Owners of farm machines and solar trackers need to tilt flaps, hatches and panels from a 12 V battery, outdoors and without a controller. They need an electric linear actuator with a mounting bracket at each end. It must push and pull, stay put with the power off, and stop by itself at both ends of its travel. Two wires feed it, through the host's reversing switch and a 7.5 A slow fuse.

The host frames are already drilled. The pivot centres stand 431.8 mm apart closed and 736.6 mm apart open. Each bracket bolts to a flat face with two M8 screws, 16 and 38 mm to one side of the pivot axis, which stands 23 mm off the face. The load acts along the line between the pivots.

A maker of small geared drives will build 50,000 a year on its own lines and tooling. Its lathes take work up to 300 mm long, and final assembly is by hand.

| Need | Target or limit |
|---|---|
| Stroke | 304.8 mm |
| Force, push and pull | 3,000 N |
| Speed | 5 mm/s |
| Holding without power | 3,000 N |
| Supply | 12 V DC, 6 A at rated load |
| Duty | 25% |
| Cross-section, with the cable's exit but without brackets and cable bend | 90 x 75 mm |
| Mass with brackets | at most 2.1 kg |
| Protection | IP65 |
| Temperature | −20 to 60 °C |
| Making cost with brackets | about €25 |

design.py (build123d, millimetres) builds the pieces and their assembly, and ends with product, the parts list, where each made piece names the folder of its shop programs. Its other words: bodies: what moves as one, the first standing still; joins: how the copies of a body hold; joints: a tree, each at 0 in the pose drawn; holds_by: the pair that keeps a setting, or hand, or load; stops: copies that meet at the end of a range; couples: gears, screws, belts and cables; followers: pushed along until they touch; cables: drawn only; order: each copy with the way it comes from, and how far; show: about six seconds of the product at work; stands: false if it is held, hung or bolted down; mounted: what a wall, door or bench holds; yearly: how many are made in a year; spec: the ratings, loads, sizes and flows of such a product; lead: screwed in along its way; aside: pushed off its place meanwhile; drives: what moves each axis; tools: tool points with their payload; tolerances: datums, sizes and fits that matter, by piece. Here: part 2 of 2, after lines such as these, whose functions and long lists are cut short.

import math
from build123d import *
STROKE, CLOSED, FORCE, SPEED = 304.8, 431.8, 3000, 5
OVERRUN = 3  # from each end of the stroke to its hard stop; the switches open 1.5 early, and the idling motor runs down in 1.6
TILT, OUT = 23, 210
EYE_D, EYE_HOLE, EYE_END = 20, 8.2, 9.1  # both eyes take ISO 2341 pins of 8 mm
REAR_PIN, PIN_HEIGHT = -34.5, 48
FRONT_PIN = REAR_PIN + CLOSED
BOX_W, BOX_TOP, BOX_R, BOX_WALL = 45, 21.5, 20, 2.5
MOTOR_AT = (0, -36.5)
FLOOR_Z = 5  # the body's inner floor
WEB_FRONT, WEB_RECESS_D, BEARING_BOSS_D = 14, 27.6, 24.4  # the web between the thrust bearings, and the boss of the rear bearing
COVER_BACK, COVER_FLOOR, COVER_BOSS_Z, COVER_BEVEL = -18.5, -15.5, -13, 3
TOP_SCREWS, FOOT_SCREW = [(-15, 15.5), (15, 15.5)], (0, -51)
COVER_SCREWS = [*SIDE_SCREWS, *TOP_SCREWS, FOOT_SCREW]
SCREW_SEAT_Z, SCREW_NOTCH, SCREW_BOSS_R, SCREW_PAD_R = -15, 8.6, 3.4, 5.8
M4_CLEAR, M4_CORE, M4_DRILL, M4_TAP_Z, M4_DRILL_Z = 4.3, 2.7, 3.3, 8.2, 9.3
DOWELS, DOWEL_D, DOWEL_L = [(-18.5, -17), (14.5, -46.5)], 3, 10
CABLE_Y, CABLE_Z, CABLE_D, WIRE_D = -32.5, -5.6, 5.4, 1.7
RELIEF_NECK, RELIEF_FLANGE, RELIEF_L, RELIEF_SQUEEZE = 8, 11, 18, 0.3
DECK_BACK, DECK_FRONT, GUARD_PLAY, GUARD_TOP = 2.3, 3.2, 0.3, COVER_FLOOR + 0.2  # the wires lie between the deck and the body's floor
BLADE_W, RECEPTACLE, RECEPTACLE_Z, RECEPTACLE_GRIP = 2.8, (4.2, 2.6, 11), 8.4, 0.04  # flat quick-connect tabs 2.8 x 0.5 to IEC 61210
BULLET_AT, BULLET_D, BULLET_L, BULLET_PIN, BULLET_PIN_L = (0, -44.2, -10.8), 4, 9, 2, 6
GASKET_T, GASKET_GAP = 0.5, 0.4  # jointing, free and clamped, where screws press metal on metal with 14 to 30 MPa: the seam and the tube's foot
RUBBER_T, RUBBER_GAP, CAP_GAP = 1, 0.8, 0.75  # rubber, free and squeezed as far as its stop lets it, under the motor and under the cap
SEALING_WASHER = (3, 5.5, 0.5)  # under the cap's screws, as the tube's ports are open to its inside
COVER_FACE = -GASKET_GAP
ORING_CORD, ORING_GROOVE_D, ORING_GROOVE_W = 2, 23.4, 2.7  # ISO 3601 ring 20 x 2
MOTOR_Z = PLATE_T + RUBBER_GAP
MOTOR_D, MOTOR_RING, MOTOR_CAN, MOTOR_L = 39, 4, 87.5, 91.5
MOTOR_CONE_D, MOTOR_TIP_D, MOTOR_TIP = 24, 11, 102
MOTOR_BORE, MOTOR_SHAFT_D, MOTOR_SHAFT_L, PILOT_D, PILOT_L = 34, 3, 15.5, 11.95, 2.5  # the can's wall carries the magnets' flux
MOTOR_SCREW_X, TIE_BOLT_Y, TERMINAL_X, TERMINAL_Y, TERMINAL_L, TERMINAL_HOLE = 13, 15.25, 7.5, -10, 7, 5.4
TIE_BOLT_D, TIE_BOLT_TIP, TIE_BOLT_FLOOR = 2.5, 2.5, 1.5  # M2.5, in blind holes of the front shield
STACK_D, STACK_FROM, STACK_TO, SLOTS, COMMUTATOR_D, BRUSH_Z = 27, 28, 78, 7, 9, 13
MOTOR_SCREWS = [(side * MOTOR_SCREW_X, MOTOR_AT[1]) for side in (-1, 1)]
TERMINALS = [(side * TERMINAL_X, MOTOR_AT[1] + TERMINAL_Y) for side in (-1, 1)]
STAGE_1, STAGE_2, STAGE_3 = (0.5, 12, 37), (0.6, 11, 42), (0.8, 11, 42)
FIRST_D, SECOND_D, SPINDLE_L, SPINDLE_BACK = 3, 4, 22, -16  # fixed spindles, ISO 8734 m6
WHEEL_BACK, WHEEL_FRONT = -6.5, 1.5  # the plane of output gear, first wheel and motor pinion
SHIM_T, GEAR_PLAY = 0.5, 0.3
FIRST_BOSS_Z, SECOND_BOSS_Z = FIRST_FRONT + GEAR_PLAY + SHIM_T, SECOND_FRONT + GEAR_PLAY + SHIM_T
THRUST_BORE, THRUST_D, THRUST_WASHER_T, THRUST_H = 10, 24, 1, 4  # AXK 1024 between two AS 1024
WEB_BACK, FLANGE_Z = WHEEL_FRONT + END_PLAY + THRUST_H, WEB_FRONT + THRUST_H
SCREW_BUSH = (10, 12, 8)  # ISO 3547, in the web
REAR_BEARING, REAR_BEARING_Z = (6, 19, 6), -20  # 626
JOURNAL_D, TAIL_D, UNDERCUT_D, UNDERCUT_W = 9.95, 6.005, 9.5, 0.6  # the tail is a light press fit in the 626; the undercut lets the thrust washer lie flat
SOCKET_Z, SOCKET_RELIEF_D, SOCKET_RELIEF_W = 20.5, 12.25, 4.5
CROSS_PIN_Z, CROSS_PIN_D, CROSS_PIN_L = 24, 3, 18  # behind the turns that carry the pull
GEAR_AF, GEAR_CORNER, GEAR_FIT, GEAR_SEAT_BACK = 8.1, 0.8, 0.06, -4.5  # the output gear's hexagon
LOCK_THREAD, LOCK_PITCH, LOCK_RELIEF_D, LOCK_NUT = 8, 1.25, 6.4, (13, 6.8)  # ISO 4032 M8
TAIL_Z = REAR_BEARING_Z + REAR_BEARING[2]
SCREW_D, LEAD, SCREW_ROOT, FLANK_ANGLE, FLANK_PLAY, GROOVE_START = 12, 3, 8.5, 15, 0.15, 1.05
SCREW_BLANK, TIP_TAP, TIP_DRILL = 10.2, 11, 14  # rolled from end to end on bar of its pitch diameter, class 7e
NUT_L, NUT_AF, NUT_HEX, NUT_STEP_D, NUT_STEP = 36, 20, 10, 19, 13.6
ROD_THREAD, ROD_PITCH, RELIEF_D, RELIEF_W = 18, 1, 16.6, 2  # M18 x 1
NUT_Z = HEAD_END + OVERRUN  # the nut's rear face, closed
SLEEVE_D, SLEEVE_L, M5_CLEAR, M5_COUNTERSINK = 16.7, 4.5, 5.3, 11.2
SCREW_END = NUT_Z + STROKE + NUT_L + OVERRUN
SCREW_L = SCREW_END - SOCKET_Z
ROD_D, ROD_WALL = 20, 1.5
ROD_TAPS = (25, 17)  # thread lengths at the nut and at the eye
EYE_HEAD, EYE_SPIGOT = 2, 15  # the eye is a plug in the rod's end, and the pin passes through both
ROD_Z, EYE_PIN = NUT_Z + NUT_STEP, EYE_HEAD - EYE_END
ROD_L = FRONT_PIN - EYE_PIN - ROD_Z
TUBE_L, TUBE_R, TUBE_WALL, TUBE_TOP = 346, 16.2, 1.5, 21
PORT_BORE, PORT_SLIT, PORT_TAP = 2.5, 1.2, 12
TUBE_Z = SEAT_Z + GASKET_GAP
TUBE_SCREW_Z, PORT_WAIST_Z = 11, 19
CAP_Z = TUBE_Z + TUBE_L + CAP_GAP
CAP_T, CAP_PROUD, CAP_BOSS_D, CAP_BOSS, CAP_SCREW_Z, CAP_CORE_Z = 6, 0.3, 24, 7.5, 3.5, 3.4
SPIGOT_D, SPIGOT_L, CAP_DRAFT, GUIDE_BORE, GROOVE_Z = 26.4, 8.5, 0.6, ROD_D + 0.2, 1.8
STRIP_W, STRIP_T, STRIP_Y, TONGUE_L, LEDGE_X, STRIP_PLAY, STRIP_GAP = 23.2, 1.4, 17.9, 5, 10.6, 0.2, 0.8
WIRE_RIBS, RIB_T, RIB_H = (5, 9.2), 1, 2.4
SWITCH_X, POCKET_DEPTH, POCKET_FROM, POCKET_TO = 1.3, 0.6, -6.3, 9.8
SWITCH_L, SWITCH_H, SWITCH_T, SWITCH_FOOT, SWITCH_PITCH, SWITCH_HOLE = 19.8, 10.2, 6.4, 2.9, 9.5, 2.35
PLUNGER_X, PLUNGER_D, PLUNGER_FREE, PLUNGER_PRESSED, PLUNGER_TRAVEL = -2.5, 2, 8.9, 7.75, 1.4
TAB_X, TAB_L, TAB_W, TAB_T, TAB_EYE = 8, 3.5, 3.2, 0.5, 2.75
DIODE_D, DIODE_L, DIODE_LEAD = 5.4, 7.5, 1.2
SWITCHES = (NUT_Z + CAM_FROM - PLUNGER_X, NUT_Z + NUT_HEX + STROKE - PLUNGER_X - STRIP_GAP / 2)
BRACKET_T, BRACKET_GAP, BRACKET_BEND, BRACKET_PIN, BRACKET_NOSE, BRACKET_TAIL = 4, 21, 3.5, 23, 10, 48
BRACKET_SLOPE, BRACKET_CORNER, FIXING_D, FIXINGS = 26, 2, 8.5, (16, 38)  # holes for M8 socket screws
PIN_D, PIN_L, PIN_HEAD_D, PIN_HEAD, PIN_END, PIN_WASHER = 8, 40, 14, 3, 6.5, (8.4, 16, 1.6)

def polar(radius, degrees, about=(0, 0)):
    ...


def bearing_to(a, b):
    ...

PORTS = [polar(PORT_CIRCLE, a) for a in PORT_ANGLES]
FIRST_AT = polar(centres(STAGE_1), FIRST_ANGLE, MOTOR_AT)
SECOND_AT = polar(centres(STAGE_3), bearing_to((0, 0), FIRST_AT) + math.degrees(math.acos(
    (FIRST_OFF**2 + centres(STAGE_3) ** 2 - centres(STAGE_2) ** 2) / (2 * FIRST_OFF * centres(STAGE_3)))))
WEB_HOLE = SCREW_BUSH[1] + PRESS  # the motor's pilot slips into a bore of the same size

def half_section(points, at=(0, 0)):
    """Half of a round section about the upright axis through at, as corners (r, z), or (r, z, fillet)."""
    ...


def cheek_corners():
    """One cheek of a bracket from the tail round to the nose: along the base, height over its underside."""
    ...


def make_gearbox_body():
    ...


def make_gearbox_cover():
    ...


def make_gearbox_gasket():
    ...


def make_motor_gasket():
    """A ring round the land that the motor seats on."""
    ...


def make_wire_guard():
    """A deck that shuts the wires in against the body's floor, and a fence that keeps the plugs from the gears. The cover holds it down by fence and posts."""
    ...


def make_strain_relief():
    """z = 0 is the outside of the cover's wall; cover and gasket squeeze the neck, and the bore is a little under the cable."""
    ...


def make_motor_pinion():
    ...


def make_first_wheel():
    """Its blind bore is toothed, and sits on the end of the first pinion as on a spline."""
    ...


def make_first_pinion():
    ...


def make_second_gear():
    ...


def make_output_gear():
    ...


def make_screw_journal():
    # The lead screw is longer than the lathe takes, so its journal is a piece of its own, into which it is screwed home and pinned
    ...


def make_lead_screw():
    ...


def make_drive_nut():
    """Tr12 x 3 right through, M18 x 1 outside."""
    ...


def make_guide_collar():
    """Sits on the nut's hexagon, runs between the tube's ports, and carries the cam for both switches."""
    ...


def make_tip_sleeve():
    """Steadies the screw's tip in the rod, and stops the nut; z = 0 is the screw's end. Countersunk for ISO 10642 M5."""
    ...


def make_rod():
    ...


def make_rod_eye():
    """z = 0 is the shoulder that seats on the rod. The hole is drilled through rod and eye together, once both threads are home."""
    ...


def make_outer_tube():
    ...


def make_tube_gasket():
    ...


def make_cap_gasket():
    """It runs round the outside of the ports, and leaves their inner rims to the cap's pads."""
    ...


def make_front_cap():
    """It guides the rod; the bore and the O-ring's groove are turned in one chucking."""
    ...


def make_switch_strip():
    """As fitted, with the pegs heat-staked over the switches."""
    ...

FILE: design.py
def make_bracket():
    """The base lies on z = 0 along x, and the pin runs along y over the origin."""
    wide = BRACKET_GAP + 2 * BRACKET_T
    with BuildPart() as bracket:
        with BuildSketch(Plane.YZ.offset(-BRACKET_NOSE)) as channel:
            RectangleRounded(wide, 4 * BRACKET_PIN, BRACKET_BEND + BRACKET_T, align=(Align.CENTER, Align.MIN))
            with Locations((0, BRACKET_T)):
                RectangleRounded(BRACKET_GAP, 5 * BRACKET_PIN, BRACKET_BEND, align=(Align.CENTER, Align.MIN), mode=Mode.SUBTRACT)
        extrude(channel.sketch, BRACKET_NOSE + BRACKET_TAIL)
        with BuildSketch(Plane.XZ) as cheek:
            Polygon((-BRACKET_NOSE, 0), (BRACKET_TAIL, 0), *cheek_corners(), align=None)
            fillet(cheek.vertices().sort_by(Axis.Y)[2], BRACKET_CORNER)
            fillet(cheek.vertices().sort_by(Axis.Y)[-1], BRACKET_NOSE)
            with Locations((0, BRACKET_PIN)):
                Circle(EYE_HOLE / 2, mode=Mode.SUBTRACT)
        extrude(cheek.sketch, wide, both=True, mode=Mode.INTERSECT)
        with Locations(*[(x, 0) for x in FIXINGS]):
            Cylinder(FIXING_D / 2, 3 * BRACKET_T, mode=Mode.SUBTRACT)
    return bracket.part


# ---------------------------------------------------------------- bought: the motor


def make_motor_front_shield():
    with BuildPart() as shield:
        r = MOTOR_SHAFT_D / 2 + 0.02
        revolve(half_section([(r, -PILOT_L), (PILOT_D / 2 - 0.4, -PILOT_L), (PILOT_D / 2, 0.4 - PILOT_L), (PILOT_D / 2, 0), (MOTOR_D / 2 - 0.3, 0), (MOTOR_D / 2 - 0.3, MOTOR_RING),
                              (MOTOR_BORE / 2, MOTOR_RING), (MOTOR_BORE / 2, MOTOR_RING + 3), (r, MOTOR_RING + 3)]), Axis.Z)
        with GridLocations(2 * MOTOR_SCREW_X, 0, 2, 1):
            Cylinder(1.5, 2 * (MOTOR_RING + 2), mode=Mode.SUBTRACT)
        with Locations((0, -TIE_BOLT_Y, TIE_BOLT_FLOOR), (0, TIE_BOLT_Y, TIE_BOLT_FLOOR)):
            Cylinder(TIE_BOLT_D / 2, 10, align=(Align.CENTER, Align.CENTER, Align.MIN), mode=Mode.SUBTRACT)
    return shield.part


def make_motor_can():
    with BuildPart() as can:
        r = MOTOR_D / 2
        revolve(half_section([(MOTOR_BORE / 2, MOTOR_RING), (r - 0.4, MOTOR_RING), (r, MOTOR_RING + 0.4), (r, MOTOR_CAN - 0.4), (r - 0.4, MOTOR_CAN), (MOTOR_BORE / 2, MOTOR_CAN)]), Axis.Z)
    return can.part


def make_motor_end_shield():
    r, cone, tip, bore = MOTOR_D / 2, MOTOR_CONE_D / 2, MOTOR_TIP_D / 2, MOTOR_SHAFT_D / 2 + 0.02
    with BuildPart() as shield:
        revolve(half_section([(MOTOR_BORE / 2, MOTOR_CAN), (r - 0.4, MOTOR_CAN), (r, MOTOR_CAN + 0.4), (r, MOTOR_CAN + 2.2), (r - 0.5, MOTOR_CAN + 2.6), (r - 0.2, MOTOR_CAN + 3), (r - 0.9, MOTOR_L),
                              (cone, MOTOR_L), (cone - 0.3, MOTOR_L + 1.5), (tip + 1.2, MOTOR_TIP - 1.2), (tip - 1, MOTOR_TIP), (0, MOTOR_TIP), (0, MOTOR_TIP - 2), (bore, MOTOR_TIP - 2),
                              (bore, MOTOR_L + 1), (8, MOTOR_L + 1), (10, MOTOR_CAN + 1), (MOTOR_BORE / 2 - 2, MOTOR_CAN + 1), (MOTOR_BORE / 2 - 2, MOTOR_CAN - 2), (MOTOR_BORE / 2, MOTOR_CAN - 2)]), Axis.Z)
        with Locations((0, -TIE_BOLT_Y, MOTOR_CAN), (0, TIE_BOLT_Y, MOTOR_CAN)):
            Cylinder(TIE_BOLT_D / 2, 10, mode=Mode.SUBTRACT)
    return shield.part


def make_motor_tie_bolt():
    with BuildPart() as bolt:
        r = TIE_BOLT_D / 2
        revolve(half_section([(0, TIE_BOLT_TIP), (r, TIE_BOLT_TIP), (r, MOTOR_L), (2.7, MOTOR_L), (2.7, MOTOR_L + 0.7), (1.7, MOTOR_L + 1.7), (0, MOTOR_L + 1.7)]), Axis.Z)
        with Locations((0, 0, MOTOR_L + 1.7)):
            Box(3, 0.7, 2, mode=Mode.SUBTRACT)
            Box(0.7, 3, 2, mode=Mode.SUBTRACT)
    return bolt.part


def make_motor_magnet():
    with BuildPart() as magnet:
        bore = STACK_D / 2 + 0.4
        revolve(half_section([(bore, STACK_FROM - 2), (MOTOR_BORE / 2, STACK_FROM - 2), (MOTOR_BORE / 2, STACK_TO + 2), (bore, STACK_TO + 2)]).rotate(Axis.Z, -70), Axis.Z, 140)
    return magnet.part


def armature_slots(z):
    with BuildSketch(Plane.XY.offset(z)) as slots:
        with PolarLocations(0, SLOTS):
            Polygon((5, -0.9), (11.6, -3.6), (12.4, 0), (11.6, 3.6), (5, 0.9), align=None)
    return slots.sketch


def make_motor_armature():
    with BuildPart() as armature:
        r = MOTOR_SHAFT_D / 2
        revolve(half_section([(0, -MOTOR_SHAFT_L), (r - 0.3, -MOTOR_SHAFT_L), (r, 0.3 - MOTOR_SHAFT_L), (r, MOTOR_RING + 3.2), (2.5, MOTOR_RING + 3.2), (2.5, STACK_FROM), (STACK_D / 2, STACK_FROM),
                              (STACK_D / 2, STACK_TO), (2.5, STACK_TO), (2.5, MOTOR_L + 0.8), (r, MOTOR_L + 0.8), (r, MOTOR_TIP - 3), (0, MOTOR_TIP - 3)]), Axis.Z)
        extrude(armature_slots(STACK_FROM), STACK_TO - STACK_FROM, mode=Mode.SUBTRACT)
        with Locations((0, 0, (STACK_FROM + STACK_TO) / 2)), PolarLocations(STACK_D / 2, SLOTS):
            Box(4, 1.4, STACK_TO - STACK_FROM, mode=Mode.SUBTRACT)
    return armature.part


def make_motor_winding():
    """The coils, their heads and the commutator."""
    with BuildPart() as winding:
        extrude(armature_slots(STACK_FROM), STACK_TO - STACK_FROM)
        revolve(half_section([(2.5, BRUSH_Z - 4), (COMMUTATOR_D / 2, BRUSH_Z - 4), (COMMUTATOR_D / 2, STACK_FROM - 8), (9.5, STACK_FROM - 7), (12.5, STACK_FROM - 3), (12.5, STACK_FROM), (2.5, STACK_FROM)]), Axis.Z)
        revolve(half_section([(2.5, STACK_TO), (12.5, STACK_TO), (12.5, STACK_TO + 3), (9.5, STACK_TO + 7), (2.5, STACK_TO + 7)]), Axis.Z)
    return winding.part


def make_motor_brush():
    with BuildPart() as brush:
        with Locations((COMMUTATOR_D / 2 + 5, 0, BRUSH_Z)):
            Box(9.9, 4, 5)
        with Locations((MOTOR_SCREW_X - 2, 0, MOTOR_RING + 3)):
            Box(7, 6, BRUSH_Z - MOTOR_RING + 0.5, align=(Align.CENTER, Align.CENTER, Align.MIN))  # its holder
    return brush.part


def make_motor_protector():
    """A bimetal cut-out in series with one brush."""
    with BuildPart() as protector:
        with Locations((0, 10, MOTOR_RING + 3)):
            Box(7, 3.5, 12.5, align=(Align.CENTER, Align.CENTER, Align.MIN))
    return protector.part


def make_motor_terminal():
    with BuildPart() as tab:
        Box(BLADE_W, TAB_T, TERMINAL_L, align=(Align.CENTER, Align.CENTER, Align.MAX))
        with Locations(Plane.XZ.location * Pos(0, 1.5 - TERMINAL_L)):
            Cylinder(0.7, 2, mode=Mode.SUBTRACT)
    return tab.part


def make_receptacle():
    """Its mouth is on z = 0, and the wire leaves its far end."""
    with BuildPart() as receptacle:
        Box(*RECEPTACLE, align=(Align.CENTER, Align.CENTER, Align.MAX))
        fillet(receptacle.edges().filter_by(Axis.Z), 0.9)
        Box(BLADE_W, TAB_T - RECEPTACLE_GRIP, TERMINAL_L, align=(Align.CENTER, Align.CENTER, Align.MAX), mode=Mode.SUBTRACT)
    return receptacle.part


def make_bullet_plug():
    with BuildPart() as plug:
        r, pin = BULLET_D / 2, BULLET_PIN / 2
        revolve(half_section([(0, -BULLET_L), (r - 0.6, -BULLET_L), (r, 2 - BULLET_L), (r, 0), (pin, 0), (pin, BULLET_PIN_L - 0.5), (pin - 0.5, BULLET_PIN_L), (0, BULLET_PIN_L)]), Axis.Z)
    return plug.part


def make_bullet_socket():
    with BuildPart() as socket:
        r, pin = BULLET_D / 2, BULLET_PIN / 2
        revolve(half_section([(pin, 0), (r, 0), (r, BULLET_L - 2), (r - 0.6, BULLET_L), (0, BULLET_L), (0, BULLET_PIN_L + 0.3), (pin, BULLET_PIN_L + 0.3)]), Axis.Z)
    return socket.part


# ---------------------------------------------------------------- bought: bearings, switches, fasteners


def make_ring(bore, outside, height, edge=0.0):
    with BuildPart() as ring:
        Cylinder(outside / 2, height, align=(Align.CENTER, Align.CENTER, Align.MIN))
        Cylinder(bore / 2, 3 * height, mode=Mode.SUBTRACT)
        if edge:
            chamfer(ring.edges().filter_by(GeomType.CIRCLE), edge)
    return ring.part


def make_bearing_rings(size, between):
    return make_ring(size[0], between, size[2], 0.3), make_ring(between + 0.5, size[1], size[2], 0.3)


def make_thrust_needles():
    needle = THRUST_H - 2 * THRUST_WASHER_T
    with BuildPart() as cage:
        revolve(half_section([(THRUST_BORE / 2 + 0.05, 0.3), (THRUST_D / 2, 0.3), (THRUST_D / 2, needle - 0.3), (THRUST_BORE / 2 + 0.05, needle - 0.3)]), Axis.Z)
        with Locations((0, 0, needle / 2)), PolarLocations((THRUST_BORE + THRUST_D) / 4, 12):
            Cylinder(needle / 2, 4, rotation=(0, 90, 0))
    return cage.part


def make_dowel(d, length):
    with BuildPart() as pin:
        Cylinder(d / 2, length, align=(Align.CENTER, Align.CENTER, Align.MIN))
        chamfer(pin.edges().filter_by(GeomType.CIRCLE), 0.2)
    return pin.part


def make_spring_pin():
    with BuildPart() as pin:
        with Locations((0, 0, -CROSS_PIN_L / 2)):
            Cylinder(CROSS_PIN_D / 2, CROSS_PIN_L)
            chamfer(pin.edges().filter_by(GeomType.CIRCLE), 0.6, 0.3)
            Cylinder(CROSS_PIN_D / 2 - 0.6, CROSS_PIN_L, mode=Mode.SUBTRACT)
        with Locations((0, -CROSS_PIN_D / 2, -CROSS_PIN_L / 2)):
            Box(0.36, CROSS_PIN_D, CROSS_PIN_L, mode=Mode.SUBTRACT)
    return pin.part


def make_pan_screw(d, length, head_d, head):
    """ISO 7045, with its cross recess."""
    with BuildPart() as screw:
        with BuildSketch(Plane.XZ):
            with BuildLine():
                Polyline((0.3 * head_d, head), (0, head), (0, -length), (0.39 * d, -length), (d / 2, 0.12 * d - length), (d / 2, 0), (head_d / 2, 0), (head_d / 2, 0.42 * head))
                RadiusArc((head_d / 2, 0.42 * head), (0.3 * head_d, head), -0.33 * head_d)
            make_face()
        revolve(axis=Axis.Z)
        for turn in (0, 90):
            with BuildSketch(Plane.XZ.rotated((0, 0, turn))):
                Polygon((-0.28 * head_d, head), (-0.1 * d, 0.3 * head), (0.1 * d, 0.3 * head), (0.28 * head_d, head), align=None)
            extrude(amount=0.11 * d, both=True, mode=Mode.SUBTRACT)
    return screw.part


def make_socket_screw(d, length, head, key, top):
    """A screw with a hexagon socket; head: its corners from the shank outward and up."""
    with BuildPart() as screw:
        revolve(half_section([(0, -length), (0.39 * d, -length), (d / 2, 0.12 * d - length), *head, (0, top)]), Axis.Z)
        with BuildSketch(Plane.XY.offset(top)):
            RegularPolygon(key / 2, 6, major_radius=False)
        extrude(amount=-0.4 * d, mode=Mode.SUBTRACT)
    return screw.part


def make_locknut():
    (flat, height), r = (LOCK_NUT[0] / 2, LOCK_NUT[1]), LOCK_THREAD / 2
    with BuildPart() as nut:
        with BuildSketch():
            RegularPolygon(flat, 6, major_radius=False)
        extrude(amount=height)
        revolve(half_section([(r, 0), (flat - 0.05, 0), (flat + 1.05, 0.8), (flat + 1.05, height - 0.8), (flat - 0.05, height), (r, height)]), Axis.Z, mode=Mode.INTERSECT)
    return nut.part


def make_o_ring():
    with BuildPart() as ring:
        Torus((ROD_D + ORING_CORD) / 2, ORING_CORD / 2)
    return ring.part


def make_switch_case():
    top = SWITCH_H - SWITCH_FOOT
    with BuildPart() as case:
        with Locations((0, top - SWITCH_H / 2, SWITCH_T / 2)):
            Box(SWITCH_L, SWITCH_H, SWITCH_T)
        chamfer(case.edges().filter_by(Axis.Z), 0.4)
        with GridLocations(SWITCH_PITCH, 0, 2, 1):
            Cylinder(SWITCH_HOLE / 2, 2 * SWITCH_T, mode=Mode.SUBTRACT)
        with Locations(Location((PLUNGER_X, top - 1, SWITCH_T / 2), (90, 0, 0))):
            Cylinder(PLUNGER_D / 2 + 0.05, 2.4, mode=Mode.SUBTRACT)
    return case.part


def make_switch_plunger():
    foot = SWITCH_H - SWITCH_FOOT - 2.2 + PLUNGER_TRAVEL
    with BuildPart() as plunger:
        with Locations(Location((PLUNGER_X, (PLUNGER_FREE + foot) / 2, SWITCH_T / 2), (90, 0, 0))):
            Cylinder(PLUNGER_D / 2, PLUNGER_FREE - foot)
        fillet(plunger.edges().group_by(Axis.Y)[-1], 0.9)
    return plunger.part


def make_switch_terminal():
    """A forked solder tag, which takes the diode's lead."""
    with BuildPart() as tab:
        with BuildSketch(Plane.YZ):
            with Locations((-SWITCH_FOOT - TAB_L / 2, SWITCH_T / 2)):
                Rectangle(TAB_L, TAB_W)
            with Locations((-SWITCH_FOOT - TAB_EYE - 2, SWITCH_T / 2)):
                SlotCenterToCenter(4, DIODE_LEAD + 0.06, mode=Mode.SUBTRACT)
        extrude(amount=TAB_T / 2, both=True)
    return tab.part


def make_diode():
    """The cathode is at +z, by the groove."""
    lead, r, half = DIODE_LEAD / 2, DIODE_D / 2, DIODE_L / 2
    with BuildPart() as diode:
        revolve(half_section([(0, -TAB_X - 1), (lead, -TAB_X - 1), (lead, -half), (r - 0.3, -half), (r, 0.3 - half), (r, half - 2), (r - 0.1, half - 1.5), (r, half - 1), (r, half - 0.3),
                              (r - 0.3, half), (lead, half), (lead, TAB_X + 1), (0, TAB_X + 1)]), Axis.Z)
    return diode.part


def make_clevis_pin():
    with BuildPart() as pin:
        r = PIN_D / 2
        revolve(half_section([(0, -PIN_L), (r - 0.8, -PIN_L), (r, 2 - PIN_L), (r, 0), (PIN_HEAD_D / 2, 0), (PIN_HEAD_D / 2, PIN_HEAD - 1), (PIN_HEAD_D / 2 - 1, PIN_HEAD), (0, PIN_HEAD)]), Axis.Z)
        with Locations(Location((0, 0, PIN_END - PIN_L), (90, 0, 0))):
            Cylinder(1, 2 * PIN_D, mode=Mode.SUBTRACT)
    return pin.part


def make_split_pin():
    """ISO 1234 2 x 16 as fitted: the eye stands on z = 0, and the legs are bent apart behind the clevis pin."""
    wire, eye, rise, gap, opened = 1.75, 3.5, 2.25, 0.02, math.radians(60)
    r = (eye - wire) / 2 + gap
    r_foot = (rise**2 + gap**2 - r**2) / (2 * (r - gap))
    x, z = (r_foot + gap) * r / (r_foot + r), r_foot * rise / (r_foot + r)
    with BuildPart() as pin:
        for side, length in ((1, 18.5), (-1, 16)):
            with BuildSketch() as section:
                Circle(wire / 2)
                with Locations((side * (gap - wire), 0)):
                    Rectangle(2 * wire, 2 * wire, mode=Mode.SUBTRACT)
            bent = side * (gap + wire - wire * math.cos(opened)), -PIN_D - wire * math.sin(opened)
            tail = length - PIN_D - wire * opened
            with BuildLine(Plane.XZ) as leg:
                Line((side * gap, 0), (side * gap, -PIN_D))
                TangentArc((side * gap, -PIN_D), bent, tangent=(0, -1))
                Line(bent, (bent[0] + side * tail * math.sin(opened), bent[1] - tail * math.cos(opened)))
            sweep(section.sketch, path=leg.line)
        with BuildLine(Plane.XZ) as loop:
            foot = TangentArc((-gap, 0), (-x, z), tangent=(0, 1))
            top = TangentArc((-x, z), (x, z), tangent=foot % 1)
            TangentArc((x, z), (gap, 0), tangent=top % 1)
        sweep(section.sketch, path=loop.line)
    return pin.part


# ---------------------------------------------------------------- placing

ALONG = Vector(math.cos(math.radians(TILT)), 0, math.sin(math.radians(TILT)))
FRAME = Plane(Vector(0, 0, PIN_HEIGHT) - ALONG * REAR_PIN, x_dir=(0, 1, 0), z_dir=ALONG)
HOUSING = FRAME.location
ROD = HOUSING * Pos(0, 0, OUT)
MOTOR = HOUSING * Pos(*MOTOR_AT, MOTOR_Z)
BACKWARD = Rot(180, 0, 0)
SWITCH_PLACES = [HOUSING * Plane((SWITCH_X, STRIP_Y + POCKET_DEPTH, z), x_dir=(0, 0, 1), z_dir=(0, -1, 0)).location for z in SWITCHES]


def at(x, y, z):
    """A point of the actuator's frame, in the product's."""
    return list(FRAME.from_local_coords((x, y, z)))


def way(x, y, z):
    return list((FRAME.x_dir * x + FRAME.y_dir * y + FRAME.z_dir * z).normalized())


def meshed(stage, wheel_at, pinion_at, wheel_turn):
    """The turn of a pinion that puts its teeth into the gaps of its wheel."""
    line = bearing_to(wheel_at, pinion_at)
    return line + 180 + 180 / stage[1] - (wheel_turn - line) * stage[2] / stage[1]


SECOND_TURN = meshed(STAGE_3, (0, 0), SECOND_AT, 0)
FIRST_TURN = meshed(STAGE_2, SECOND_AT, FIRST_AT, SECOND_TURN)
MOTOR_TURN = meshed(STAGE_1, FIRST_AT, MOTOR_AT, FIRST_TURN)
PIN_CENTRES = [Vector(at(0, 0, REAR_PIN)), Vector(at(0, 0, FRONT_PIN + OUT))]
BRACKETS = [Plane(centre - Vector(side * BRACKET_PIN, 0, 0), x_dir=(0, 0, -1), z_dir=(side, 0, 0)).location for centre, side in zip(PIN_CENTRES, (1, -1))]
CHEEK = BRACKET_GAP / 2 + BRACKET_T
PINS = [Plane(centre - Vector(0, CHEEK + PIN_WASHER[2], 0), x_dir=(1, 0, 0), z_dir=(0, -1, 0)).location for centre in PIN_CENTRES]

if __name__ == "__main__":
    bracket, clevis_pin, split_pin, pin_washer = make_bracket(), make_clevis_pin(), make_split_pin(), make_ring(*PIN_WASHER)
    dowel, bullet = make_dowel(DOWEL_D, DOWEL_L), HOUSING * Pos(*BULLET_AT) * Plane.YZ.location
    first_shim, second_shim, receptacle = make_ring(FIRST_D + 0.1, 6, SHIM_T), make_ring(SECOND_D + 0.1, 8, SHIM_T), make_receptacle()
    rear_inner, rear_outer = make_bearing_rings(REAR_BEARING, 10.2)
    thrust_washer, thrust_needles = make_ring(THRUST_BORE + 0.03, THRUST_D, THRUST_WASHER_T), make_thrust_needles()
    thrusts = [HOUSING * Pos(0, 0, WEB_FRONT), HOUSING * Pos(0, 0, WEB_BACK) * BACKWARD]
    cover_screw, tube_screw, cap_screw = make_pan_screw(4, 22, 8, 3.1), make_pan_screw(3, 25, 5.6, 2.4), make_pan_screw(3, 14, 5.6, 2.4)
    motor_screw = make_socket_screw(3, 8, [(1.5, -1.86), (3.36, 0)], 2, 0)
    tip_screw, sealing_washer = make_socket_screw(5, 12, [(2.5, -3.1), (5.6, 0)], 3, 0), make_ring(*SEALING_WASHER)
    tie_bolt, magnet, brush, motor_terminal = make_motor_tie_bolt(), make_motor_magnet(), make_motor_brush(), make_motor_terminal()
    switch_case, plunger, terminal, diode = make_switch_case(), make_switch_plunger(), make_switch_terminal(), make_diode()
    first, second = HOUSING * Pos(*FIRST_AT), HOUSING * Pos(*SECOND_AT)

    assembly = Compound(children=[
        *[place * bracket for place in BRACKETS],  # Bracket
        *[place * clevis_pin for place in PINS],  # Clevis pin
        *[place * Pos(0, 0, z) * pin_washer for place in PINS for z in (-PIN_WASHER[2], -2 * (CHEEK + PIN_WASHER[2]))],  # Pin washer
        *[place * Pos(0, PIN_D / 2, PIN_END - PIN_L) * Rot(-90, 0, 0) * split_pin for place in PINS],  # Split pin
        HOUSING * make_gearbox_body(),  # Gearbox body-1
        HOUSING * make_gearbox_cover(),  # Gearbox cover-1
        HOUSING * Pos(0, 0, COVER_FACE / 2) * make_gearbox_gasket(),  # Gearbox gasket-1
        *[HOUSING * Pos(*p, SCREW_SEAT_Z) * BACKWARD * cover_screw for p in COVER_SCREWS],  # Cover screw, thread lock
        *[HOUSING * Pos(*p, -DOWEL_L / 2) * dowel for p in DOWELS],  # Dowel
        HOUSING * Plane((BOX_W / 2 - 0.05, CABLE_Y, CABLE_Z), x_dir=(0, 1, 0), z_dir=(1, 0, 0)).location * make_strain_relief(),  # Strain relief-1
        MOTOR * Pos(0, 0, -RUBBER_GAP / 2) * make_motor_gasket(),  # Motor gasket-1
        MOTOR * make_motor_front_shield(),  # Motor front shield-1
        MOTOR * make_motor_can(),  # Motor can-1
        MOTOR * make_motor_end_shield(),  # Motor end shield-1
        *[MOTOR * Pos(0, side * TIE_BOLT_Y) * tie_bolt for side in (-1, 1)],  # Motor tie bolt
        *[MOTOR * Rot(0, 0, turn) * magnet for turn in (0, 180)],  # Motor magnet
        *[MOTOR * Rot(0, 0, turn) * brush for turn in (0, 180)],  # Motor brush
        *[HOUSING * Pos(*p, MOTOR_Z) * motor_terminal for p in TERMINALS],  # Motor terminal
        MOTOR * make_motor_protector(),  # Motor protector-1
        MOTOR * make_motor_armature(),  # Motor armature-1
        MOTOR * make_motor_winding(),  # Motor winding-1
        *[HOUSING * Pos(*p, FLOOR_Z) * BACKWARD * motor_screw for p in MOTOR_SCREWS],  # Motor screw, thread lock
        HOUSING * Pos(*MOTOR_AT) * Rot(0, 0, MOTOR_TURN) * make_motor_pinion(),  # Motor pinion-1
        HOUSING * make_wire_guard(),  # Wire guard-1
        *[HOUSING * Pos(*p, RECEPTACLE_Z) * receptacle for p in TERMINALS],  # Motor lead receptacle
        bullet * make_bullet_plug(),  # Switch lead plug-1
        bullet * make_bullet_socket(),  # Supply lead socket-1
        first * Pos(0, 0, SPINDLE_BACK) * make_dowel(FIRST_D, SPINDLE_L),  # First spindle-1
        *[first * Pos(0, 0, z) * first_shim for z in (FIRST_BOSS_Z - SHIM_T, COVER_BOSS_Z)],  # First shim
        first * Rot(0, 0, FIRST_TURN) * make_first_wheel(),  # First wheel-1
        first * Rot(0, 0, FIRST_TURN) * make_first_pinion(),  # First pinion-1
        second * Pos(0, 0, SPINDLE_BACK) * make_dowel(SECOND_D, SPINDLE_L),  # Second spindle-1
        *[second * Pos(0, 0, z) * second_shim for z in (SECOND_BOSS_Z - SHIM_T, COVER_BOSS_Z)],  # Second shim
        second * Rot(0, 0, SECOND_TURN) * make_second_gear(),  # Second gear-1
        HOUSING * make_output_gear(),  # Output gear-1
        HOUSING * Pos(0, 0, WHEEL_BACK) * BACKWARD * make_locknut(),  # Locknut, thread lock-1
        HOUSING * Pos(0, 0, REAR_BEARING_Z) * rear_inner,  # Rear bearing inner ring-1
        HOUSING * Pos(0, 0, REAR_BEARING_Z) * rear_outer,  # Rear bearing outer ring-1
        HOUSING * Pos(0, 0, (WEB_BACK + WEB_FRONT - SCREW_BUSH[2]) / 2) * make_ring(*SCREW_BUSH, 0.3),  # Screw bush-1
        *[place * thrust_washer for place in thrusts],  # Thrust bearing housing washer
        *[place * Pos(0, 0, THRUST_WASHER_T) * thrust_needles for place in thrusts],  # Thrust bearing needles
        *[place * Pos(0, 0, THRUST_H - THRUST_WASHER_T) * thrust_washer for place in thrusts],  # Thrust bearing shaft washer
        HOUSING * make_screw_journal(),  # Screw journal-1
        HOUSING * Pos(0, CROSS_PIN_L / 2, CROSS_PIN_Z) * Plane.ZX.location * make_spring_pin(),  # Spring pin-1
        HOUSING * Pos(0, 0, SOCKET_Z) * make_lead_screw(),  # Lead screw-1
        HOUSING * Pos(0, 0, SCREW_END) * make_tip_sleeve(),  # Tip sleeve-1
        HOUSING * Pos(0, 0, SCREW_END + SLEEVE_L) * tip_screw,  # Tip screw, thread lock-1
        ROD * Pos(0, 0, NUT_Z) * make_drive_nut(),  # Drive nut-1
        ROD * Pos(0, 0, NUT_Z) * make_guide_collar(),  # Guide collar-1
        ROD * Pos(0, 0, ROD_Z) * make_rod(),  # Rod-1
        ROD * Pos(0, 0, ROD_Z + ROD_L) * make_rod_eye(),  # Rod eye-1
        HOUSING * Pos(0, 0, TUBE_Z) * make_outer_tube(),  # Outer tube-1
        HOUSING * Pos(0, 0, TUBE_Z - GASKET_GAP / 2) * make_tube_gasket(),  # Tube gasket-1
        HOUSING * Pos(0, 0, CAP_Z - CAP_GAP / 2) * make_cap_gasket(),  # Cap gasket-1
        *[HOUSING * Pos(*p, TUBE_SCREW_Z) * BACKWARD * tube_screw for p in PORTS],  # Tube screw, thread lock
        HOUSING * Pos(0, 0, CAP_Z) * make_front_cap(),  # Front cap-1
        HOUSING * Pos(0, 0, CAP_Z + GROOVE_Z + ORING_GROOVE_W / 2) * make_o_ring(),  # Rod O-ring-1
        *[HOUSING * Pos(*p, CAP_Z + CAP_SCREW_Z) * sealing_washer for p in PORTS],  # Sealing washer
        *[HOUSING * Pos(*p, CAP_Z + CAP_SCREW_Z + SEALING_WASHER[2]) * cap_screw for p in PORTS],  # Cap screw, thread lock
        HOUSING * Pos(0, STRIP_Y, 0) * Rot(90, 0, 0) * make_switch_strip(),  # Switch strip-1
        *[place * switch_case for place in SWITCH_PLACES],  # Limit switch case
        *[place * plunger for place in SWITCH_PLACES],  # Limit switch plunger
        *[place * Pos(x, 0, 0) * terminal for place in SWITCH_PLACES for x in (-TAB_X, TAB_X)],  # Limit switch terminal

        *[place * Pos(0, -SWITCH_FOOT - TAB_EYE, SWITCH_T / 2) * Rot(0, turn, 0) * diode for place, turn in zip(SWITCH_PLACES, (90, -90))],  # Diode
    ])


# ---------------------------------------------------------------- product

MOTOR_UNIT = "brushed DC motor 39 x 92, 12 V, 6 A, 51 W, 0.14 N m at 3500 rpm, 4500 rpm and 0.4 A idle, 25% duty, sealed, ferrite Y30H-2 magnets, laminated armature, with suppression capacitors and self-resetting thermal protector"
THRUST_UNIT = "needle thrust bearing AXK1024 with two AS1024 washers, 10 x 24 x 4, 25 kN static"
SWITCH_UNIT = "subminiature microswitch 20 x 10 x 6.4, normally closed, 10 A, solder tags"
BULLET_UNIT = "insulated crimp bullet connector 2 mm for 0.75 mm2, 15 A, plug and socket"
PAINT, DARK = "#c3c5c8 paint", "#2b2b2d card"


def made(name, material, finish, **more):
    return {name: {"folder": name.lower().replace(" ", "_"), "material": material, "finish": finish, **more}}


def bought(name, what, material=None, finish=None, grams=None, **more):
    given = {"material": material, "finish": finish, "grams": grams}
    return {name: {"bought": what, **{key: value for key, value in given.items() if value}, **more}}


def thread(male, d, pitch, z0, z1, place=(0, 0)):
    return {"male": male, "d": d, "pitch": pitch, "from": [*place, z0], "to": [*place, z1]}


def copies(name, count):
    return [f"{name}-{k + 1}" for k in range(count)]


def put(names, *direction, travel):
    return {"put": [names] if isinstance(names, str) else names, "from": way(*direction), "travel": travel}


def hinge(name, on, moves, place, **more):
    return {"name": name, "type": "hinge", "on": on, "moves": moves, "at": at(*place, 0), "axis": way(0, 0, 1), **more}


def lead(d, finish, *stations):
    """A cable on the housing, through (point, direction) pairs of the actuator's frame."""
    return {"d": d, "finish": finish, "through": [["housing", at(*point), way(*heading)] for point, heading in stations]}


def pinned(k):
    return [{"put": [f"Pin washer-{2 * k - 1}"], "from": [0, -1, 0], "travel": 15}, {"put": [f"Clevis pin-{k}"], "from": [0, -1, 0], "travel": PIN_L + 10},
            {"put": [f"Pin washer-{2 * k}"], "from": [0, 1, 0], "travel": 15}, {"put": [f"Split pin-{k}"], "from": [0, 0, 1], "travel": 25}]


def bracket_set(k):
    return [f"Bracket-{k}", f"Clevis pin-{k}", f"Pin washer-{2 * k - 1}", f"Pin washer-{2 * k}", f"Split pin-{k}"]


def switch_set(k):
    return [f"Limit switch case-{k}", f"Limit switch plunger-{k}", f"Limit switch terminal-{2 * k - 1}", f"Limit switch terminal-{2 * k}"]


def thrust_set(k):
    return [f"Thrust bearing {part}-{k}" for part in ("housing washer", "needles", "shaft washer")]


STATOR = ["Motor front shield-1", "Motor can-1", "Motor end shield-1", *copies("Motor tie bolt", 2), *copies("Motor magnet", 2), *copies("Motor brush", 2), *copies("Motor terminal", 2), "Motor protector-1"]
ROTOR = ["Motor armature-1", "Motor winding-1"]
TAG_X, TAG_Y, RIB_Y = SWITCH_X + SWITCH_FOOT + TAB_L, STRIP_Y + POCKET_DEPTH - SWITCH_T / 2, STRIP_Y - WIRE_D / 2 - 0.1
LANES = [sum(WIRE_RIBS) / 2 + side * WIRE_D / 2 for side in (-1, 1)]
RIB_FROM, RIB_TO = SWITCHES[0] + 1.5 * SWITCH_L, SWITCHES[1] - 1.5 * SWITCH_L
INSIDE, TAG_Z = BOX_W / 2 - BOX_WALL - 1.6, RECEPTACLE_Z - RECEPTACLE[2]
SOLDER_X, SOLDER_Y, SOLDER_Z, BYPASS = 5.2, 15.6, TAB_X + TAB_T / 2, (10.5, 13.6)
DUCT_Z, CABLE_END = (DECK_FRONT + FLOOR_Z) / 2, (24, 3, 250)
FORWARD, BACK, UP, ACROSS = (0, 0, 1), (0, 0, -1), (0, 1, 0), (1, 0, 0)
HARD_STOPS = [-OUT - OVERRUN, STROKE - OUT + OVERRUN]


def in_duct(radius, *angles):
    return [((*polar(radius, a), DUCT_Z), (*polar(1, a + 90), 0)) for a in angles]


def in_lane(k):
    return [((LANES[k], RIB_Y, z), FORWARD) for z in (RIB_FROM, RIB_TO)]


def core(side):
    """One of the cable's two cores, stripped at its free end."""
    x, y, z = CABLE_END
    return ((x, y + side * WIRE_D / 2, z), FORWARD), ((x, y + 6 * side, z + 40), (0, side, 4))


product = {
    "name": "12 V electric linear actuator, 304.8 mm stroke, 3000 N, with brackets",
    "yearly": 50000,
    "pieces": {
        **made("Gearbox body", "aluminium A380", PAINT, threads=[thread(False, 4, 0.7, 0, MOTOR_Z if p == FOOT_SCREW else M4_TAP_Z, p) for p in COVER_SCREWS]),
        **made("Gearbox cover", "aluminium A380", PAINT),
        **made("Gearbox gasket", "card", DARK),
        **made("Tube gasket", "card", "#8a8c8f card"),
        **made("Motor gasket", "rubber EPDM", "black rubber"),
        **made("Cap gasket", "rubber EPDM", "black rubber"),  # 40 Shore A, as the cap's roof overhangs its screws and a harder one lifts it
        **made("Wire guard", "PA6-GF30", "black plastic"),
        **made("Strain relief", "rubber CR", "black rubber"),
        **made("Motor pinion", "steel C45", "steel"),
        **made("First wheel", "PA6-GF30", "#e9e4d2 plastic"),
        **made("First pinion", "case-hardening steel 16MnCr5", "dark grey steel"),
        **made("Second gear", "sintered steel", "dark grey steel"),
        **made("Output gear", "sintered steel", "dark grey steel"),
        **made("Screw journal", "alloy steel 42CrMo4", "steel", threads=[thread(True, LOCK_THREAD, LOCK_PITCH, TAIL_Z, WHEEL_BACK)]),
        **made("Lead screw", "steel C45", "blackened steel", threads=[thread(False, 5, 0.8, SCREW_L, SCREW_L - TIP_TAP)]),
        **made("Drive nut", "phosphor bronze", "bronze", threads=[thread(True, ROD_THREAD, ROD_PITCH, NUT_STEP + RELIEF_W, NUT_L)]),
        **made("Guide collar", "acetal (POM)", "white plastic"),
        **made("Tip sleeve", "brass C360", "brass"),
        **made("Rod", "stainless steel 304", "polished stainless steel", threads=[thread(False, ROD_THREAD, ROD_PITCH, 0, ROD_TAPS[0]), thread(False, ROD_THREAD, ROD_PITCH, ROD_L, ROD_L - ROD_TAPS[1])]),
        **made("Rod eye", "aluminium 6061-T6", "aluminium", threads=[thread(True, ROD_THREAD, ROD_PITCH, -EYE_SPIGOT, -RELIEF_W)]),
        **made("Outer tube", "aluminium 6063-T6", "anodised aluminium", threads=[thread(False, 3, 0.5, *ends, p) for p in PORTS for ends in ((0, PORT_TAP), (TUBE_L, TUBE_L - PORT_TAP))]),
        **made("Front cap", "acetal (POM)", "black plastic"),
        **made("Switch strip", "PA6-GF30", "white plastic", set=True),
        **made("Bracket", "structural steel S355", "zinc steel"),
        **bought("Motor front shield", MOTOR_UNIT, "aluminium", "#6d6f72 paint", 22, threads=[thread(False, 3, 0.5, 0, MOTOR_RING + 2, (x, 0)) for x, _ in MOTOR_SCREWS]),
        **bought("Motor can", MOTOR_UNIT, "steel", "#b4b7ba paint", 188),
        **bought("Motor end shield", MOTOR_UNIT, "aluminium", "#b4b7ba paint", 17),
        **bought("Motor tie bolt", MOTOR_UNIT, "steel", "zinc steel", 3.7),
        **bought("Motor magnet", MOTOR_UNIT, "ferrite", "#3a3a3c plastic", 30),
        **bought("Motor brush", MOTOR_UNIT, "carbon", "#4a3b30 plastic", 1),
        **bought("Motor terminal", MOTOR_UNIT, "brass", "brass", 0.1),
        **bought("Motor protector", MOTOR_UNIT, "steel", "steel", 1),
        **bought("Motor armature", MOTOR_UNIT, "steel", "steel", 115),
        **bought("Motor winding", MOTOR_UNIT, "copper", "copper", 45),
        **bought("Screw bush", "wrapped composite bush 10 x 12 x 8, PTFE-lined, ISO 3547", "steel", "steel", 2),
        **bought("Rear bearing inner ring", "BEARING 626"),
        **bought("Rear bearing outer ring", "BEARING 626"),
        **bought("Thrust bearing housing washer", THRUST_UNIT, "bearing steel 100Cr6", "ground steel", 2.9),
        **bought("Thrust bearing needles", THRUST_UNIT, "bearing steel 100Cr6", "bright steel", 3),
        **bought("Thrust bearing shaft washer", THRUST_UNIT, "bearing steel 100Cr6", "ground steel", 2.9),
        **bought("Second spindle", "hardened dowel pin 4 m6 x 22, steel, ISO 8734", "hardened steel, 60 HRC", "ground steel", 2.2),
        **bought("First spindle", "hardened dowel pin 3 m6 x 22, steel, ISO 8734", "hardened steel, 60 HRC", "ground steel", 1.2),
        **bought("Dowel", "hardened dowel pin 3 m6 x 10, steel, ISO 8734", "hardened steel, 60 HRC", "ground steel", 0.55),
        **bought("First shim", "shim ring 3 x 6 x 0.5, steel, DIN 988", "steel", "steel", 0.08),
        **bought("Second shim", "shim ring 4 x 8 x 0.5, steel, DIN 988", "steel", "steel", 0.15),
        **bought("Spring pin", "slotted spring pin ISO 8752 3 x 18, heavy duty, 6.32 kN", "spring steel", "oiled spring steel", 0.59),
        **bought("Locknut, thread lock", "ISO4032 M8", finish="zinc steel"),
        **bought("Cover screw, thread lock", "ISO7045 M4x22", finish="zinc steel"),  # class 8.8, as they carry the pull from the lug
        **bought("Tube screw, thread lock", "ISO7045 M3x25", finish="zinc steel"),
        **bought("Cap screw, thread lock", "ISO7045 M3x14", finish="stainless steel"),
        **bought("Motor screw, thread lock", "ISO10642 M3x8", finish="zinc steel"),
        **bought("Tip screw, thread lock", "ISO10642 M5x12", finish="zinc steel"),
        **bought("Sealing washer", "nylon sealing washer 3 x 5.5 x 0.5", "PA6", "black plastic", 0.01),
        **bought("Rod O-ring", "ORING 20x2", "rubber NBR", "black rubber"),
        **bought("Limit switch case", SWITCH_UNIT, "pbt", "#5a2a20 plastic", 1.3),
        **bought("Limit switch plunger", SWITCH_UNIT, "pbt", "white plastic", 0.02),
        **bought("Limit switch terminal", SWITCH_UNIT, "brass", "silver-plated", 0.04),
        **bought("Diode", "rectifier diode BY880-1000, 8 A 1000 V, 5.4 x 7.5, tinned copper leads", "copper", "black plastic", 1),
        **bought("Motor lead receptacle", "insulated crimp receptacle 2.8 x 0.5 for 0.75 mm2, 10 A, IEC 61210", "brass", "#d9d6cc plastic", 0.3),
        **bought("Switch lead plug", BULLET_UNIT, "brass", "black plastic", 0.3),
        **bought("Supply lead socket", BULLET_UNIT, "brass", "black plastic", 0.3),
        **bought("Clevis pin", "clevis pin ISO2341 B 8 x 40, 2 mm cross hole at 33.5, zinc-plated", "free-cutting steel", "zinc steel", 19.2),
        **bought("Pin washer", "ISO7089 M8", finish="zinc steel"),
        **bought("Split pin", "opened split pin ISO1234 2 x 16, in 8 mm pin, zinc-plated steel", "mild steel", "zinc steel", 0.416, flexible=True),
    },
    "bodies": {
        "housing": ["Gearbox body-1", "Gearbox cover-1", "Gearbox gasket-1", *copies("Cover screw, thread lock", 5), *copies("Dowel", 2), "Strain relief-1", "Motor gasket-1", *STATOR, *copies("Motor screw, thread lock", 2),
                    "First spindle-1", "Second spindle-1", *copies("First shim", 2), *copies("Second shim", 2), "Rear bearing outer ring-1", "Screw bush-1",
                    "Wire guard-1", *copies("Motor lead receptacle", 2), "Switch lead plug-1", "Supply lead socket-1",
                    *copies("Thrust bearing housing washer", 2), "Outer tube-1", "Tube gasket-1", "Cap gasket-1", *copies("Tube screw, thread lock", 4), "Front cap-1", "Rod O-ring-1", *copies("Sealing washer", 4),
                    *copies("Cap screw, thread lock", 4), "Switch strip-1", *copies("Limit switch case", 2), *copies("Limit switch terminal", 4), *copies("Diode", 2)],
        "rotor": [*ROTOR, "Motor pinion-1"],
        "first gear": ["First wheel-1", "First pinion-1"],
        "second gear": ["Second gear-1"],
        "screw": ["Screw journal-1", "Lead screw-1", "Spring pin-1", "Output gear-1", "Locknut, thread lock-1", "Rear bearing inner ring-1",
                  *copies("Thrust bearing shaft washer", 2), "Tip sleeve-1", "Tip screw, thread lock-1"],
        "rod": ["Rod-1", "Rod eye-1", "Drive nut-1", "Guide collar-1"],
        "rear bracket": bracket_set(1),
        "front bracket": bracket_set(2),
        "front cage": ["Thrust bearing needles-1"],
        "rear cage": ["Thrust bearing needles-2"],
        "rear plunger": ["Limit switch plunger-1"],
        "front plunger": ["Limit switch plunger-2"],
    },
    "joins": [
        ["Motor pinion-1", "Motor armature-1", "press"],
        *[[pin, "Gearbox body-1", "press"] for pin in ("First spindle-1", "Second spindle-1", "Screw bush-1", *copies("Dowel", 2))],
        ["Spring pin-1", "Screw journal-1", "press"], ["Spring pin-1", "Lead screw-1", "press"], ["Rear bearing inner ring-1", "Screw journal-1", "press"],
        *[["Rod-1", end, "glue"] for end in ("Drive nut-1", "Rod eye-1")],  # locking and sealing compound in threads that are tightened to their shoulders
        *[[f"Motor lead receptacle-{k}", f"Motor terminal-{k}", "press"] for k in (1, 2)],
        *[["Switch strip-1", case, "stake"] for case in copies("Limit switch case", 2)],
        *[[f"Diode-{k // 2 + 1}", f"Limit switch terminal-{k + 1}", "solder"] for k in range(4)],
    ],
    "joints": [
        # The host swings the brackets on their pins, until they meet the cover and the rod; fully closed, the cap leaves the front one -32 to 134
        {"name": "rear pin", "type": "hinge", "on": "housing", "moves": "rear bracket", "at": list(PIN_CENTRES[0]), "axis": [0, 1, 0], "range": [-56, 75], "holds_by": "load"},
        # The switches end the stroke of 304.8; the range runs on to the hard stops behind them.
        {"name": "stroke", "type": "slide", "on": "housing", "moves": "rod", "at": at(0, 0, CAP_Z), "axis": way(0, 0, 1), "range": HARD_STOPS},
        {"name": "front pin", "type": "hinge", "on": "rod", "moves": "front bracket", "at": list(PIN_CENTRES[1]), "axis": [0, -1, 0], "range": [-77, 147], "holds_by": "load"},
        hinge("screw", "housing", "screw", (0, 0)),
        hinge("second gear", "housing", "second gear", SECOND_AT),
        hinge("first gear", "housing", "first gear", FIRST_AT),
        hinge("motor", "housing", "rotor", MOTOR_AT),
        hinge("front cage", "housing", "front cage", (0, 0)),
        hinge("rear cage", "housing", "rear cage", (0, 0)),
        *[{"name": f"{end} switch", "type": "slide", "on": "housing", "moves": f"{end} plunger", "at": at(SWITCH_X - PLUNGER_FREE, TAG_Y, z + PLUNGER_X), "axis": way(1, 0, 0), "range": [0, PLUNGER_TRAVEL]}
          for end, z in zip(("rear", "front"), SWITCHES)],
    ],
    "stops": [{"joint": "stroke", "at": end, "between": ["Drive nut-1", stop]} for end, stop in zip(HARD_STOPS, ("Screw journal-1", "Tip sleeve-1"))],
    "couples": [
        {"follows": "screw", "drive": "stroke", "ratio": -360 / LEAD, "between": ["Lead screw-1", "Drive nut-1"]},
        {"follows": "second gear", "drive": "screw", "ratio": -STAGE_3[2] / STAGE_3[1], "between": ["Second gear-1", "Output gear-1"]},
        {"follows": "first gear", "drive": "second gear", "ratio": -STAGE_2[2] / STAGE_2[1], "between": ["First pinion-1", "Second gear-1"]},
        {"follows": "motor", "drive": "first gear", "ratio": -STAGE_1[2] / STAGE_1[1], "between": ["Motor pinion-1", "First wheel-1"]},
    ],
    "followers": [{"joint": f"{end} switch", "between": [f"Limit switch plunger-{k}", "Guide collar-1"], "toward": -1} for k, end in ((1, "rear"), (2, "front"))],
    # Greased (friction 0.14), screw and bearings take 4 N m at 3000 N: 0.11 N m and 4.8 A at the motor, at 4.1 mm/s. Idle, the rod runs at 5 mm/s.
    # There is no brake: the thread holds the load by itself down to a friction of 0.09, and with the motor's drag of 0.01 N m down to 0.06.
    # There is no clutch. The peak takes 6.3 A; a stall on a stiff supply gives up to 15 kN until fuse or protector opens: the brackets bend from 6 kN, and journal, nut, rod and pins part at 25 kN or more.
    "drives": [{"joint": "stroke", "by": ["Motor can-1", "Motor armature-1"], "rated": FORCE, "peak": 4000, "speed": SPEED, "brake": False}],
    "tools": [{"on": "Rod eye-1", "at": at(0, 0, FRONT_PIN + OUT + EYE_END), "payload_kg": round(FORCE / 9.81)}],
    # One rail: 12 V DC, 6 A at rated load, from the host's supply through its 7.5 A slow fuse, stop button and reversing switch.
    # One loop of 0.75 mm2 wire: red core, receptacle, motor with its protector, receptacle, blue lead, rear switch, yellow wire, front switch, black lead, plug and socket, black core.
    # Plus on red extends. The strip's leads are soldered on the bench; in the gearbox all is plugged, and the red core is too short for the far tab.
    # Each switch opens at its end of the stroke, and its diode passes only the current that drives away. There is no driver, brake or encoder.
    "cables": [
        lead(CABLE_D, "black rubber", ((INSIDE, CABLE_Y, CABLE_Z), (1, 0, 0)), ((BOX_W / 2 + RELIEF_L, CABLE_Y, CABLE_Z), (1, 0, 0)),
             ((66, CABLE_Y + 7, 17), (1, 2, 7)), ((42, 3, 105), (-3, 1, 9)), (CABLE_END, FORWARD)),
        lead(WIRE_D, "red plastic", *core(-1)),
        lead(WIRE_D, "black plastic", *core(1)),
        lead(WIRE_D, "red plastic", ((INSIDE, CABLE_Y, CABLE_Z + 0.9), (-3, -2, 0)), ((12.5, -40, -6.6), (-2, -4, -1)), ((*TERMINALS[1], TAG_Z), FORWARD)),
        lead(WIRE_D, "black plastic", ((INSIDE, CABLE_Y, CABLE_Z - 0.9), (-2, -2, -1)), ((13.2, -39, -9.5), (-2, -3, -1)), ((BULLET_L, *BULLET_AT[1:]), (-1, 0, 0))),
        lead(WIRE_D, "blue plastic", ((*TERMINALS[0], TAG_Z), BACK), ((-2.5, -45.4, -7.6), (4, 1, 0)), ((2.5, -44.2, TAG_Z), FORWARD), ((8, -44.1, DUCT_Z), ACROSS), ((14.6, -37, DUCT_Z), UP), ((13.6, -15, DUCT_Z), UP),
             *in_duct(16.4, -15, 15), *in_duct(17, 45), ((7.6, 16.2, DUCT_Z), (-4, 2, 0)), ((2.5, 17.6, DUCT_Z + 0.3), (-4, 0, 1)), ((-0.5, 17, 10), FORWARD), ((SOLDER_X, SOLDER_Y, SWITCHES[0] - SOLDER_Z), FORWARD)),
        lead(WIRE_D, "yellow plastic", ((SOLDER_X, SOLDER_Y, SWITCHES[0] + SOLDER_Z), FORWARD), *in_lane(0), ((SOLDER_X, SOLDER_Y, SWITCHES[1] - SOLDER_Z), FORWARD)),
        lead(WIRE_D, "black plastic", ((-BULLET_L, *BULLET_AT[1:]), (-1, 0, 0)), ((-14.2, -44, -5.5), FORWARD), ((-14.2, -43.8, -1), FORWARD), ((-8.5, -43, DUCT_Z), ACROSS), ((7.5, -42.3, DUCT_Z), ACROSS),
             ((12.8, -37, DUCT_Z), UP), ((11.8, -14.5, DUCT_Z), UP), *in_duct(14.6, -15, 15, 40), ((6, 14.5, DUCT_Z), (-4, 3, 0)), ((3.2, 16.5, 10), FORWARD),
             *[((*BYPASS, SWITCHES[0] + z), FORWARD) for z in (-TAB_X, TAB_X)], *in_lane(1), *[((*BYPASS, SWITCHES[1] + z), FORWARD) for z in (-TAB_X, 2.5)],
             ((TAG_X + 0.5, BYPASS[1] + 0.3, SWITCHES[1] + TAB_X), (-4, 0, 5))),
    ],
    # Lithium EP2 grease, -30 to 120 C: 5 g on the screw and in the nut, 1 g in each thrust bearing, 4 g on teeth and spindles. Silicone grease on the O-ring.
    "order": [
        {"put": ["Gearbox body-1"]},
        put(["First spindle-1", "Second spindle-1", "Screw bush-1", *copies("Dowel", 2)], 0, 0, -1, travel=30),
        put("Motor gasket-1", 0, 0, 1, travel=25),
        {"group": "motor", "steps": [{"put": [*STATOR, *ROTOR]}, put("Motor pinion-1", 0, 0, -1, travel=15)]},  # pressed on by the motor's maker, with the shaft backed before the end shield goes on
        put("@motor", 0, 0, 1, travel=40),
        put(copies("Motor screw, thread lock", 2), 0, 0, -1, travel=35),
        put(thrust_set(1), 0, 0, 1, travel=105),  # greased
        put("Tube gasket-1", 0, 0, 1, travel=100),
        {"group": "switches", "steps": [
            {"put": ["Switch strip-1"]},
            put(switch_set(1), 0, -1, 0, travel=12),
            put(switch_set(2), 0, -1, 0, travel=12),
            put(copies("Diode", 2), 1, 0, 0, travel=12)]},
        {"group": "tube", "steps": [{"put": ["Outer tube-1"]}, put("@switches", 0, 0, -1, travel=TUBE_L + 10)]},
        put("@tube", 0, 0, 1, travel=100),  # the strip's two leads go ahead through the window
        put(copies("Tube screw, thread lock", 4), 0, 0, -1, travel=55),
        {"group": "screw and rod", "steps": [
            {"put": ["Screw journal-1"]},
            {**put("Lead screw-1", 0, 0, 1, travel=18), "lead": LEAD, "at": at(0, 0, 0)},  # home on the socket's floor with 20 N m, then drilled through the journal's hole
            put("Spring pin-1", 0, 1, 0, travel=25),
            {**put("Drive nut-1", 0, 0, 1, travel=SCREW_L - OUT), "lead": LEAD, "at": at(0, 0, 0)},  # greased
            put("Guide collar-1", 0, 0, 1, travel=SCREW_L - OUT),
            put("Tip sleeve-1", 0, 0, 1, travel=10),
            put("Tip screw, thread lock-1", 0, 0, 1, travel=20),
            put("Rod-1", 0, 0, 1, travel=SCREW_L - OUT),
            put("Rod eye-1", 0, 0, 1, travel=20)]},  # then cross-drilled with the rod, in a jig that holds the collar by its keys
        {**put("@screw and rod", 0, 0, 1, travel=CAP_Z + 25), "aside": {"Limit switch plunger-2": list(FRAME.x_dir * PLUNGER_TRAVEL)}},  # the cam clicks past the front switch
        put("Wire guard-1", 0, 0, -1, travel=35),  # over the two leads
        put(thrust_set(2), 0, 0, -1, travel=40),  # greased
        put("Output gear-1", 0, 0, -1, travel=35),
        put("Locknut, thread lock-1", 0, 0, -1, travel=20),  # 10 N m
        put(["First shim-1", "Second shim-1"], 0, 0, -1, travel=35),
        {"group": "first gear", "steps": [{"put": ["First pinion-1"]}, put("First wheel-1", 0, 0, 1, travel=15)]},
        put("@first gear", 0, 0, -1, travel=35),
        put("Second gear-1", 0, 0, -1, travel=40),  # all teeth are greased now
        put(["First shim-2", "Second shim-2"], 0, 0, -1, travel=20),
        put(["Rear bearing inner ring-1", "Rear bearing outer ring-1"], 0, 0, -1, travel=20),
        put("Gearbox gasket-1", 0, 0, -1, travel=35),
        put("Strain relief-1", 0, 0, -1, travel=35),  # with the cable
        put(copies("Motor lead receptacle", 2), 0, 0, -1, travel=30),
        put(["Switch lead plug-1", "Supply lead socket-1"], 0, 0, -1, travel=20),
        put("Gearbox cover-1", 0, 0, -1, travel=35),
        put(copies("Cover screw, thread lock", 5), 0, 0, -1, travel=55),
        put("Cap gasket-1", 0, 0, 1, travel=OUT + 40),
        {"group": "cap", "steps": [{"put": ["Front cap-1"]}, put("Rod O-ring-1", 0, 0, 1, travel=10)]},
        put("@cap", 0, 0, 1, travel=OUT + 60),
        put(copies("Sealing washer", 4), 0, 0, 1, travel=OUT + 50),
        put(copies("Cap screw, thread lock", 4), 0, 0, 1, travel=OUT + 50),  # until the pads seat, 0.1 N m
        {"put": ["Bracket-1"], "from": [-1, 0, 0], "travel": 40}, *pinned(1),
        {"put": ["Bracket-2"], "from": [1, 0, 0], "travel": 40}, *pinned(2),
    ],
    "show": [
        {"move": {"stroke": STROKE - OUT, "rear pin": 8, "front pin": -8}, "seconds": 1.5},
        {"move": {"stroke": -OUT, "rear pin": -16, "front pin": 16}, "seconds": 2.7},
        {"move": {"stroke": 0, "rear pin": 0, "front pin": 0}, "seconds": 1.8},
    ],
    "tolerances": {
        "Gearbox body": {"datums": [[BOX_W / 2 - 1, MOTOR_AT[1], 0], [0, 0, WEB_FRONT - 4], [*DOWELS[1], 2]],
                         "features": [{"at": [WEB_HOLE / 2, 0, WEB_FRONT - 4], "size": "H7", "position": 0.03, "ra": 0.8},
                                      *[{"at": [0, -THRUST_D / 2 + 3, z], "place": 0.03} for z in (WEB_BACK, WEB_FRONT)]]},
        "Gearbox cover": {"datums": [[BOX_W / 2 - 1, -2, COVER_FACE], [0, 0, TAIL_Z - 3], [*DOWELS[1], -3]],
                          "features": [{"at": [REAR_BEARING[1] / 2, 0, TAIL_Z - 3], "size": "H7", "position": 0.03, "ra": 0.8}]},
        "Screw journal": {"datums": [[0, THRUST_D / 2 - 3, FLANGE_Z], [JOURNAL_D / 2, 0, WEB_FRONT - 4]], "features": [{"at": [0, (GEAR_AF + JOURNAL_D) / 4, WHEEL_FRONT], "place": 0.03}]},
    },
    "stands": False,
    "mounted": ["Bracket-1"],  # Bracket-2 is bolted to the part of the host that it moves
    "spec": {
        "grams": 1820, "volts": 12, "watts": 72, "ip": 65,
        "use": "outdoor", "celsius": [-20, 60],
        "work": [{"drive": "motor", "by": "motor", "out": "stroke", "travel": STROKE, "newtons": FORCE, "rated": 140}],
        "loads": [{"on": "Rod eye-1", "newtons": FORCE, "way": way(0, 0, side), "at": list(PIN_CENTRES[1])} for side in (-1, 1)],
    },
}
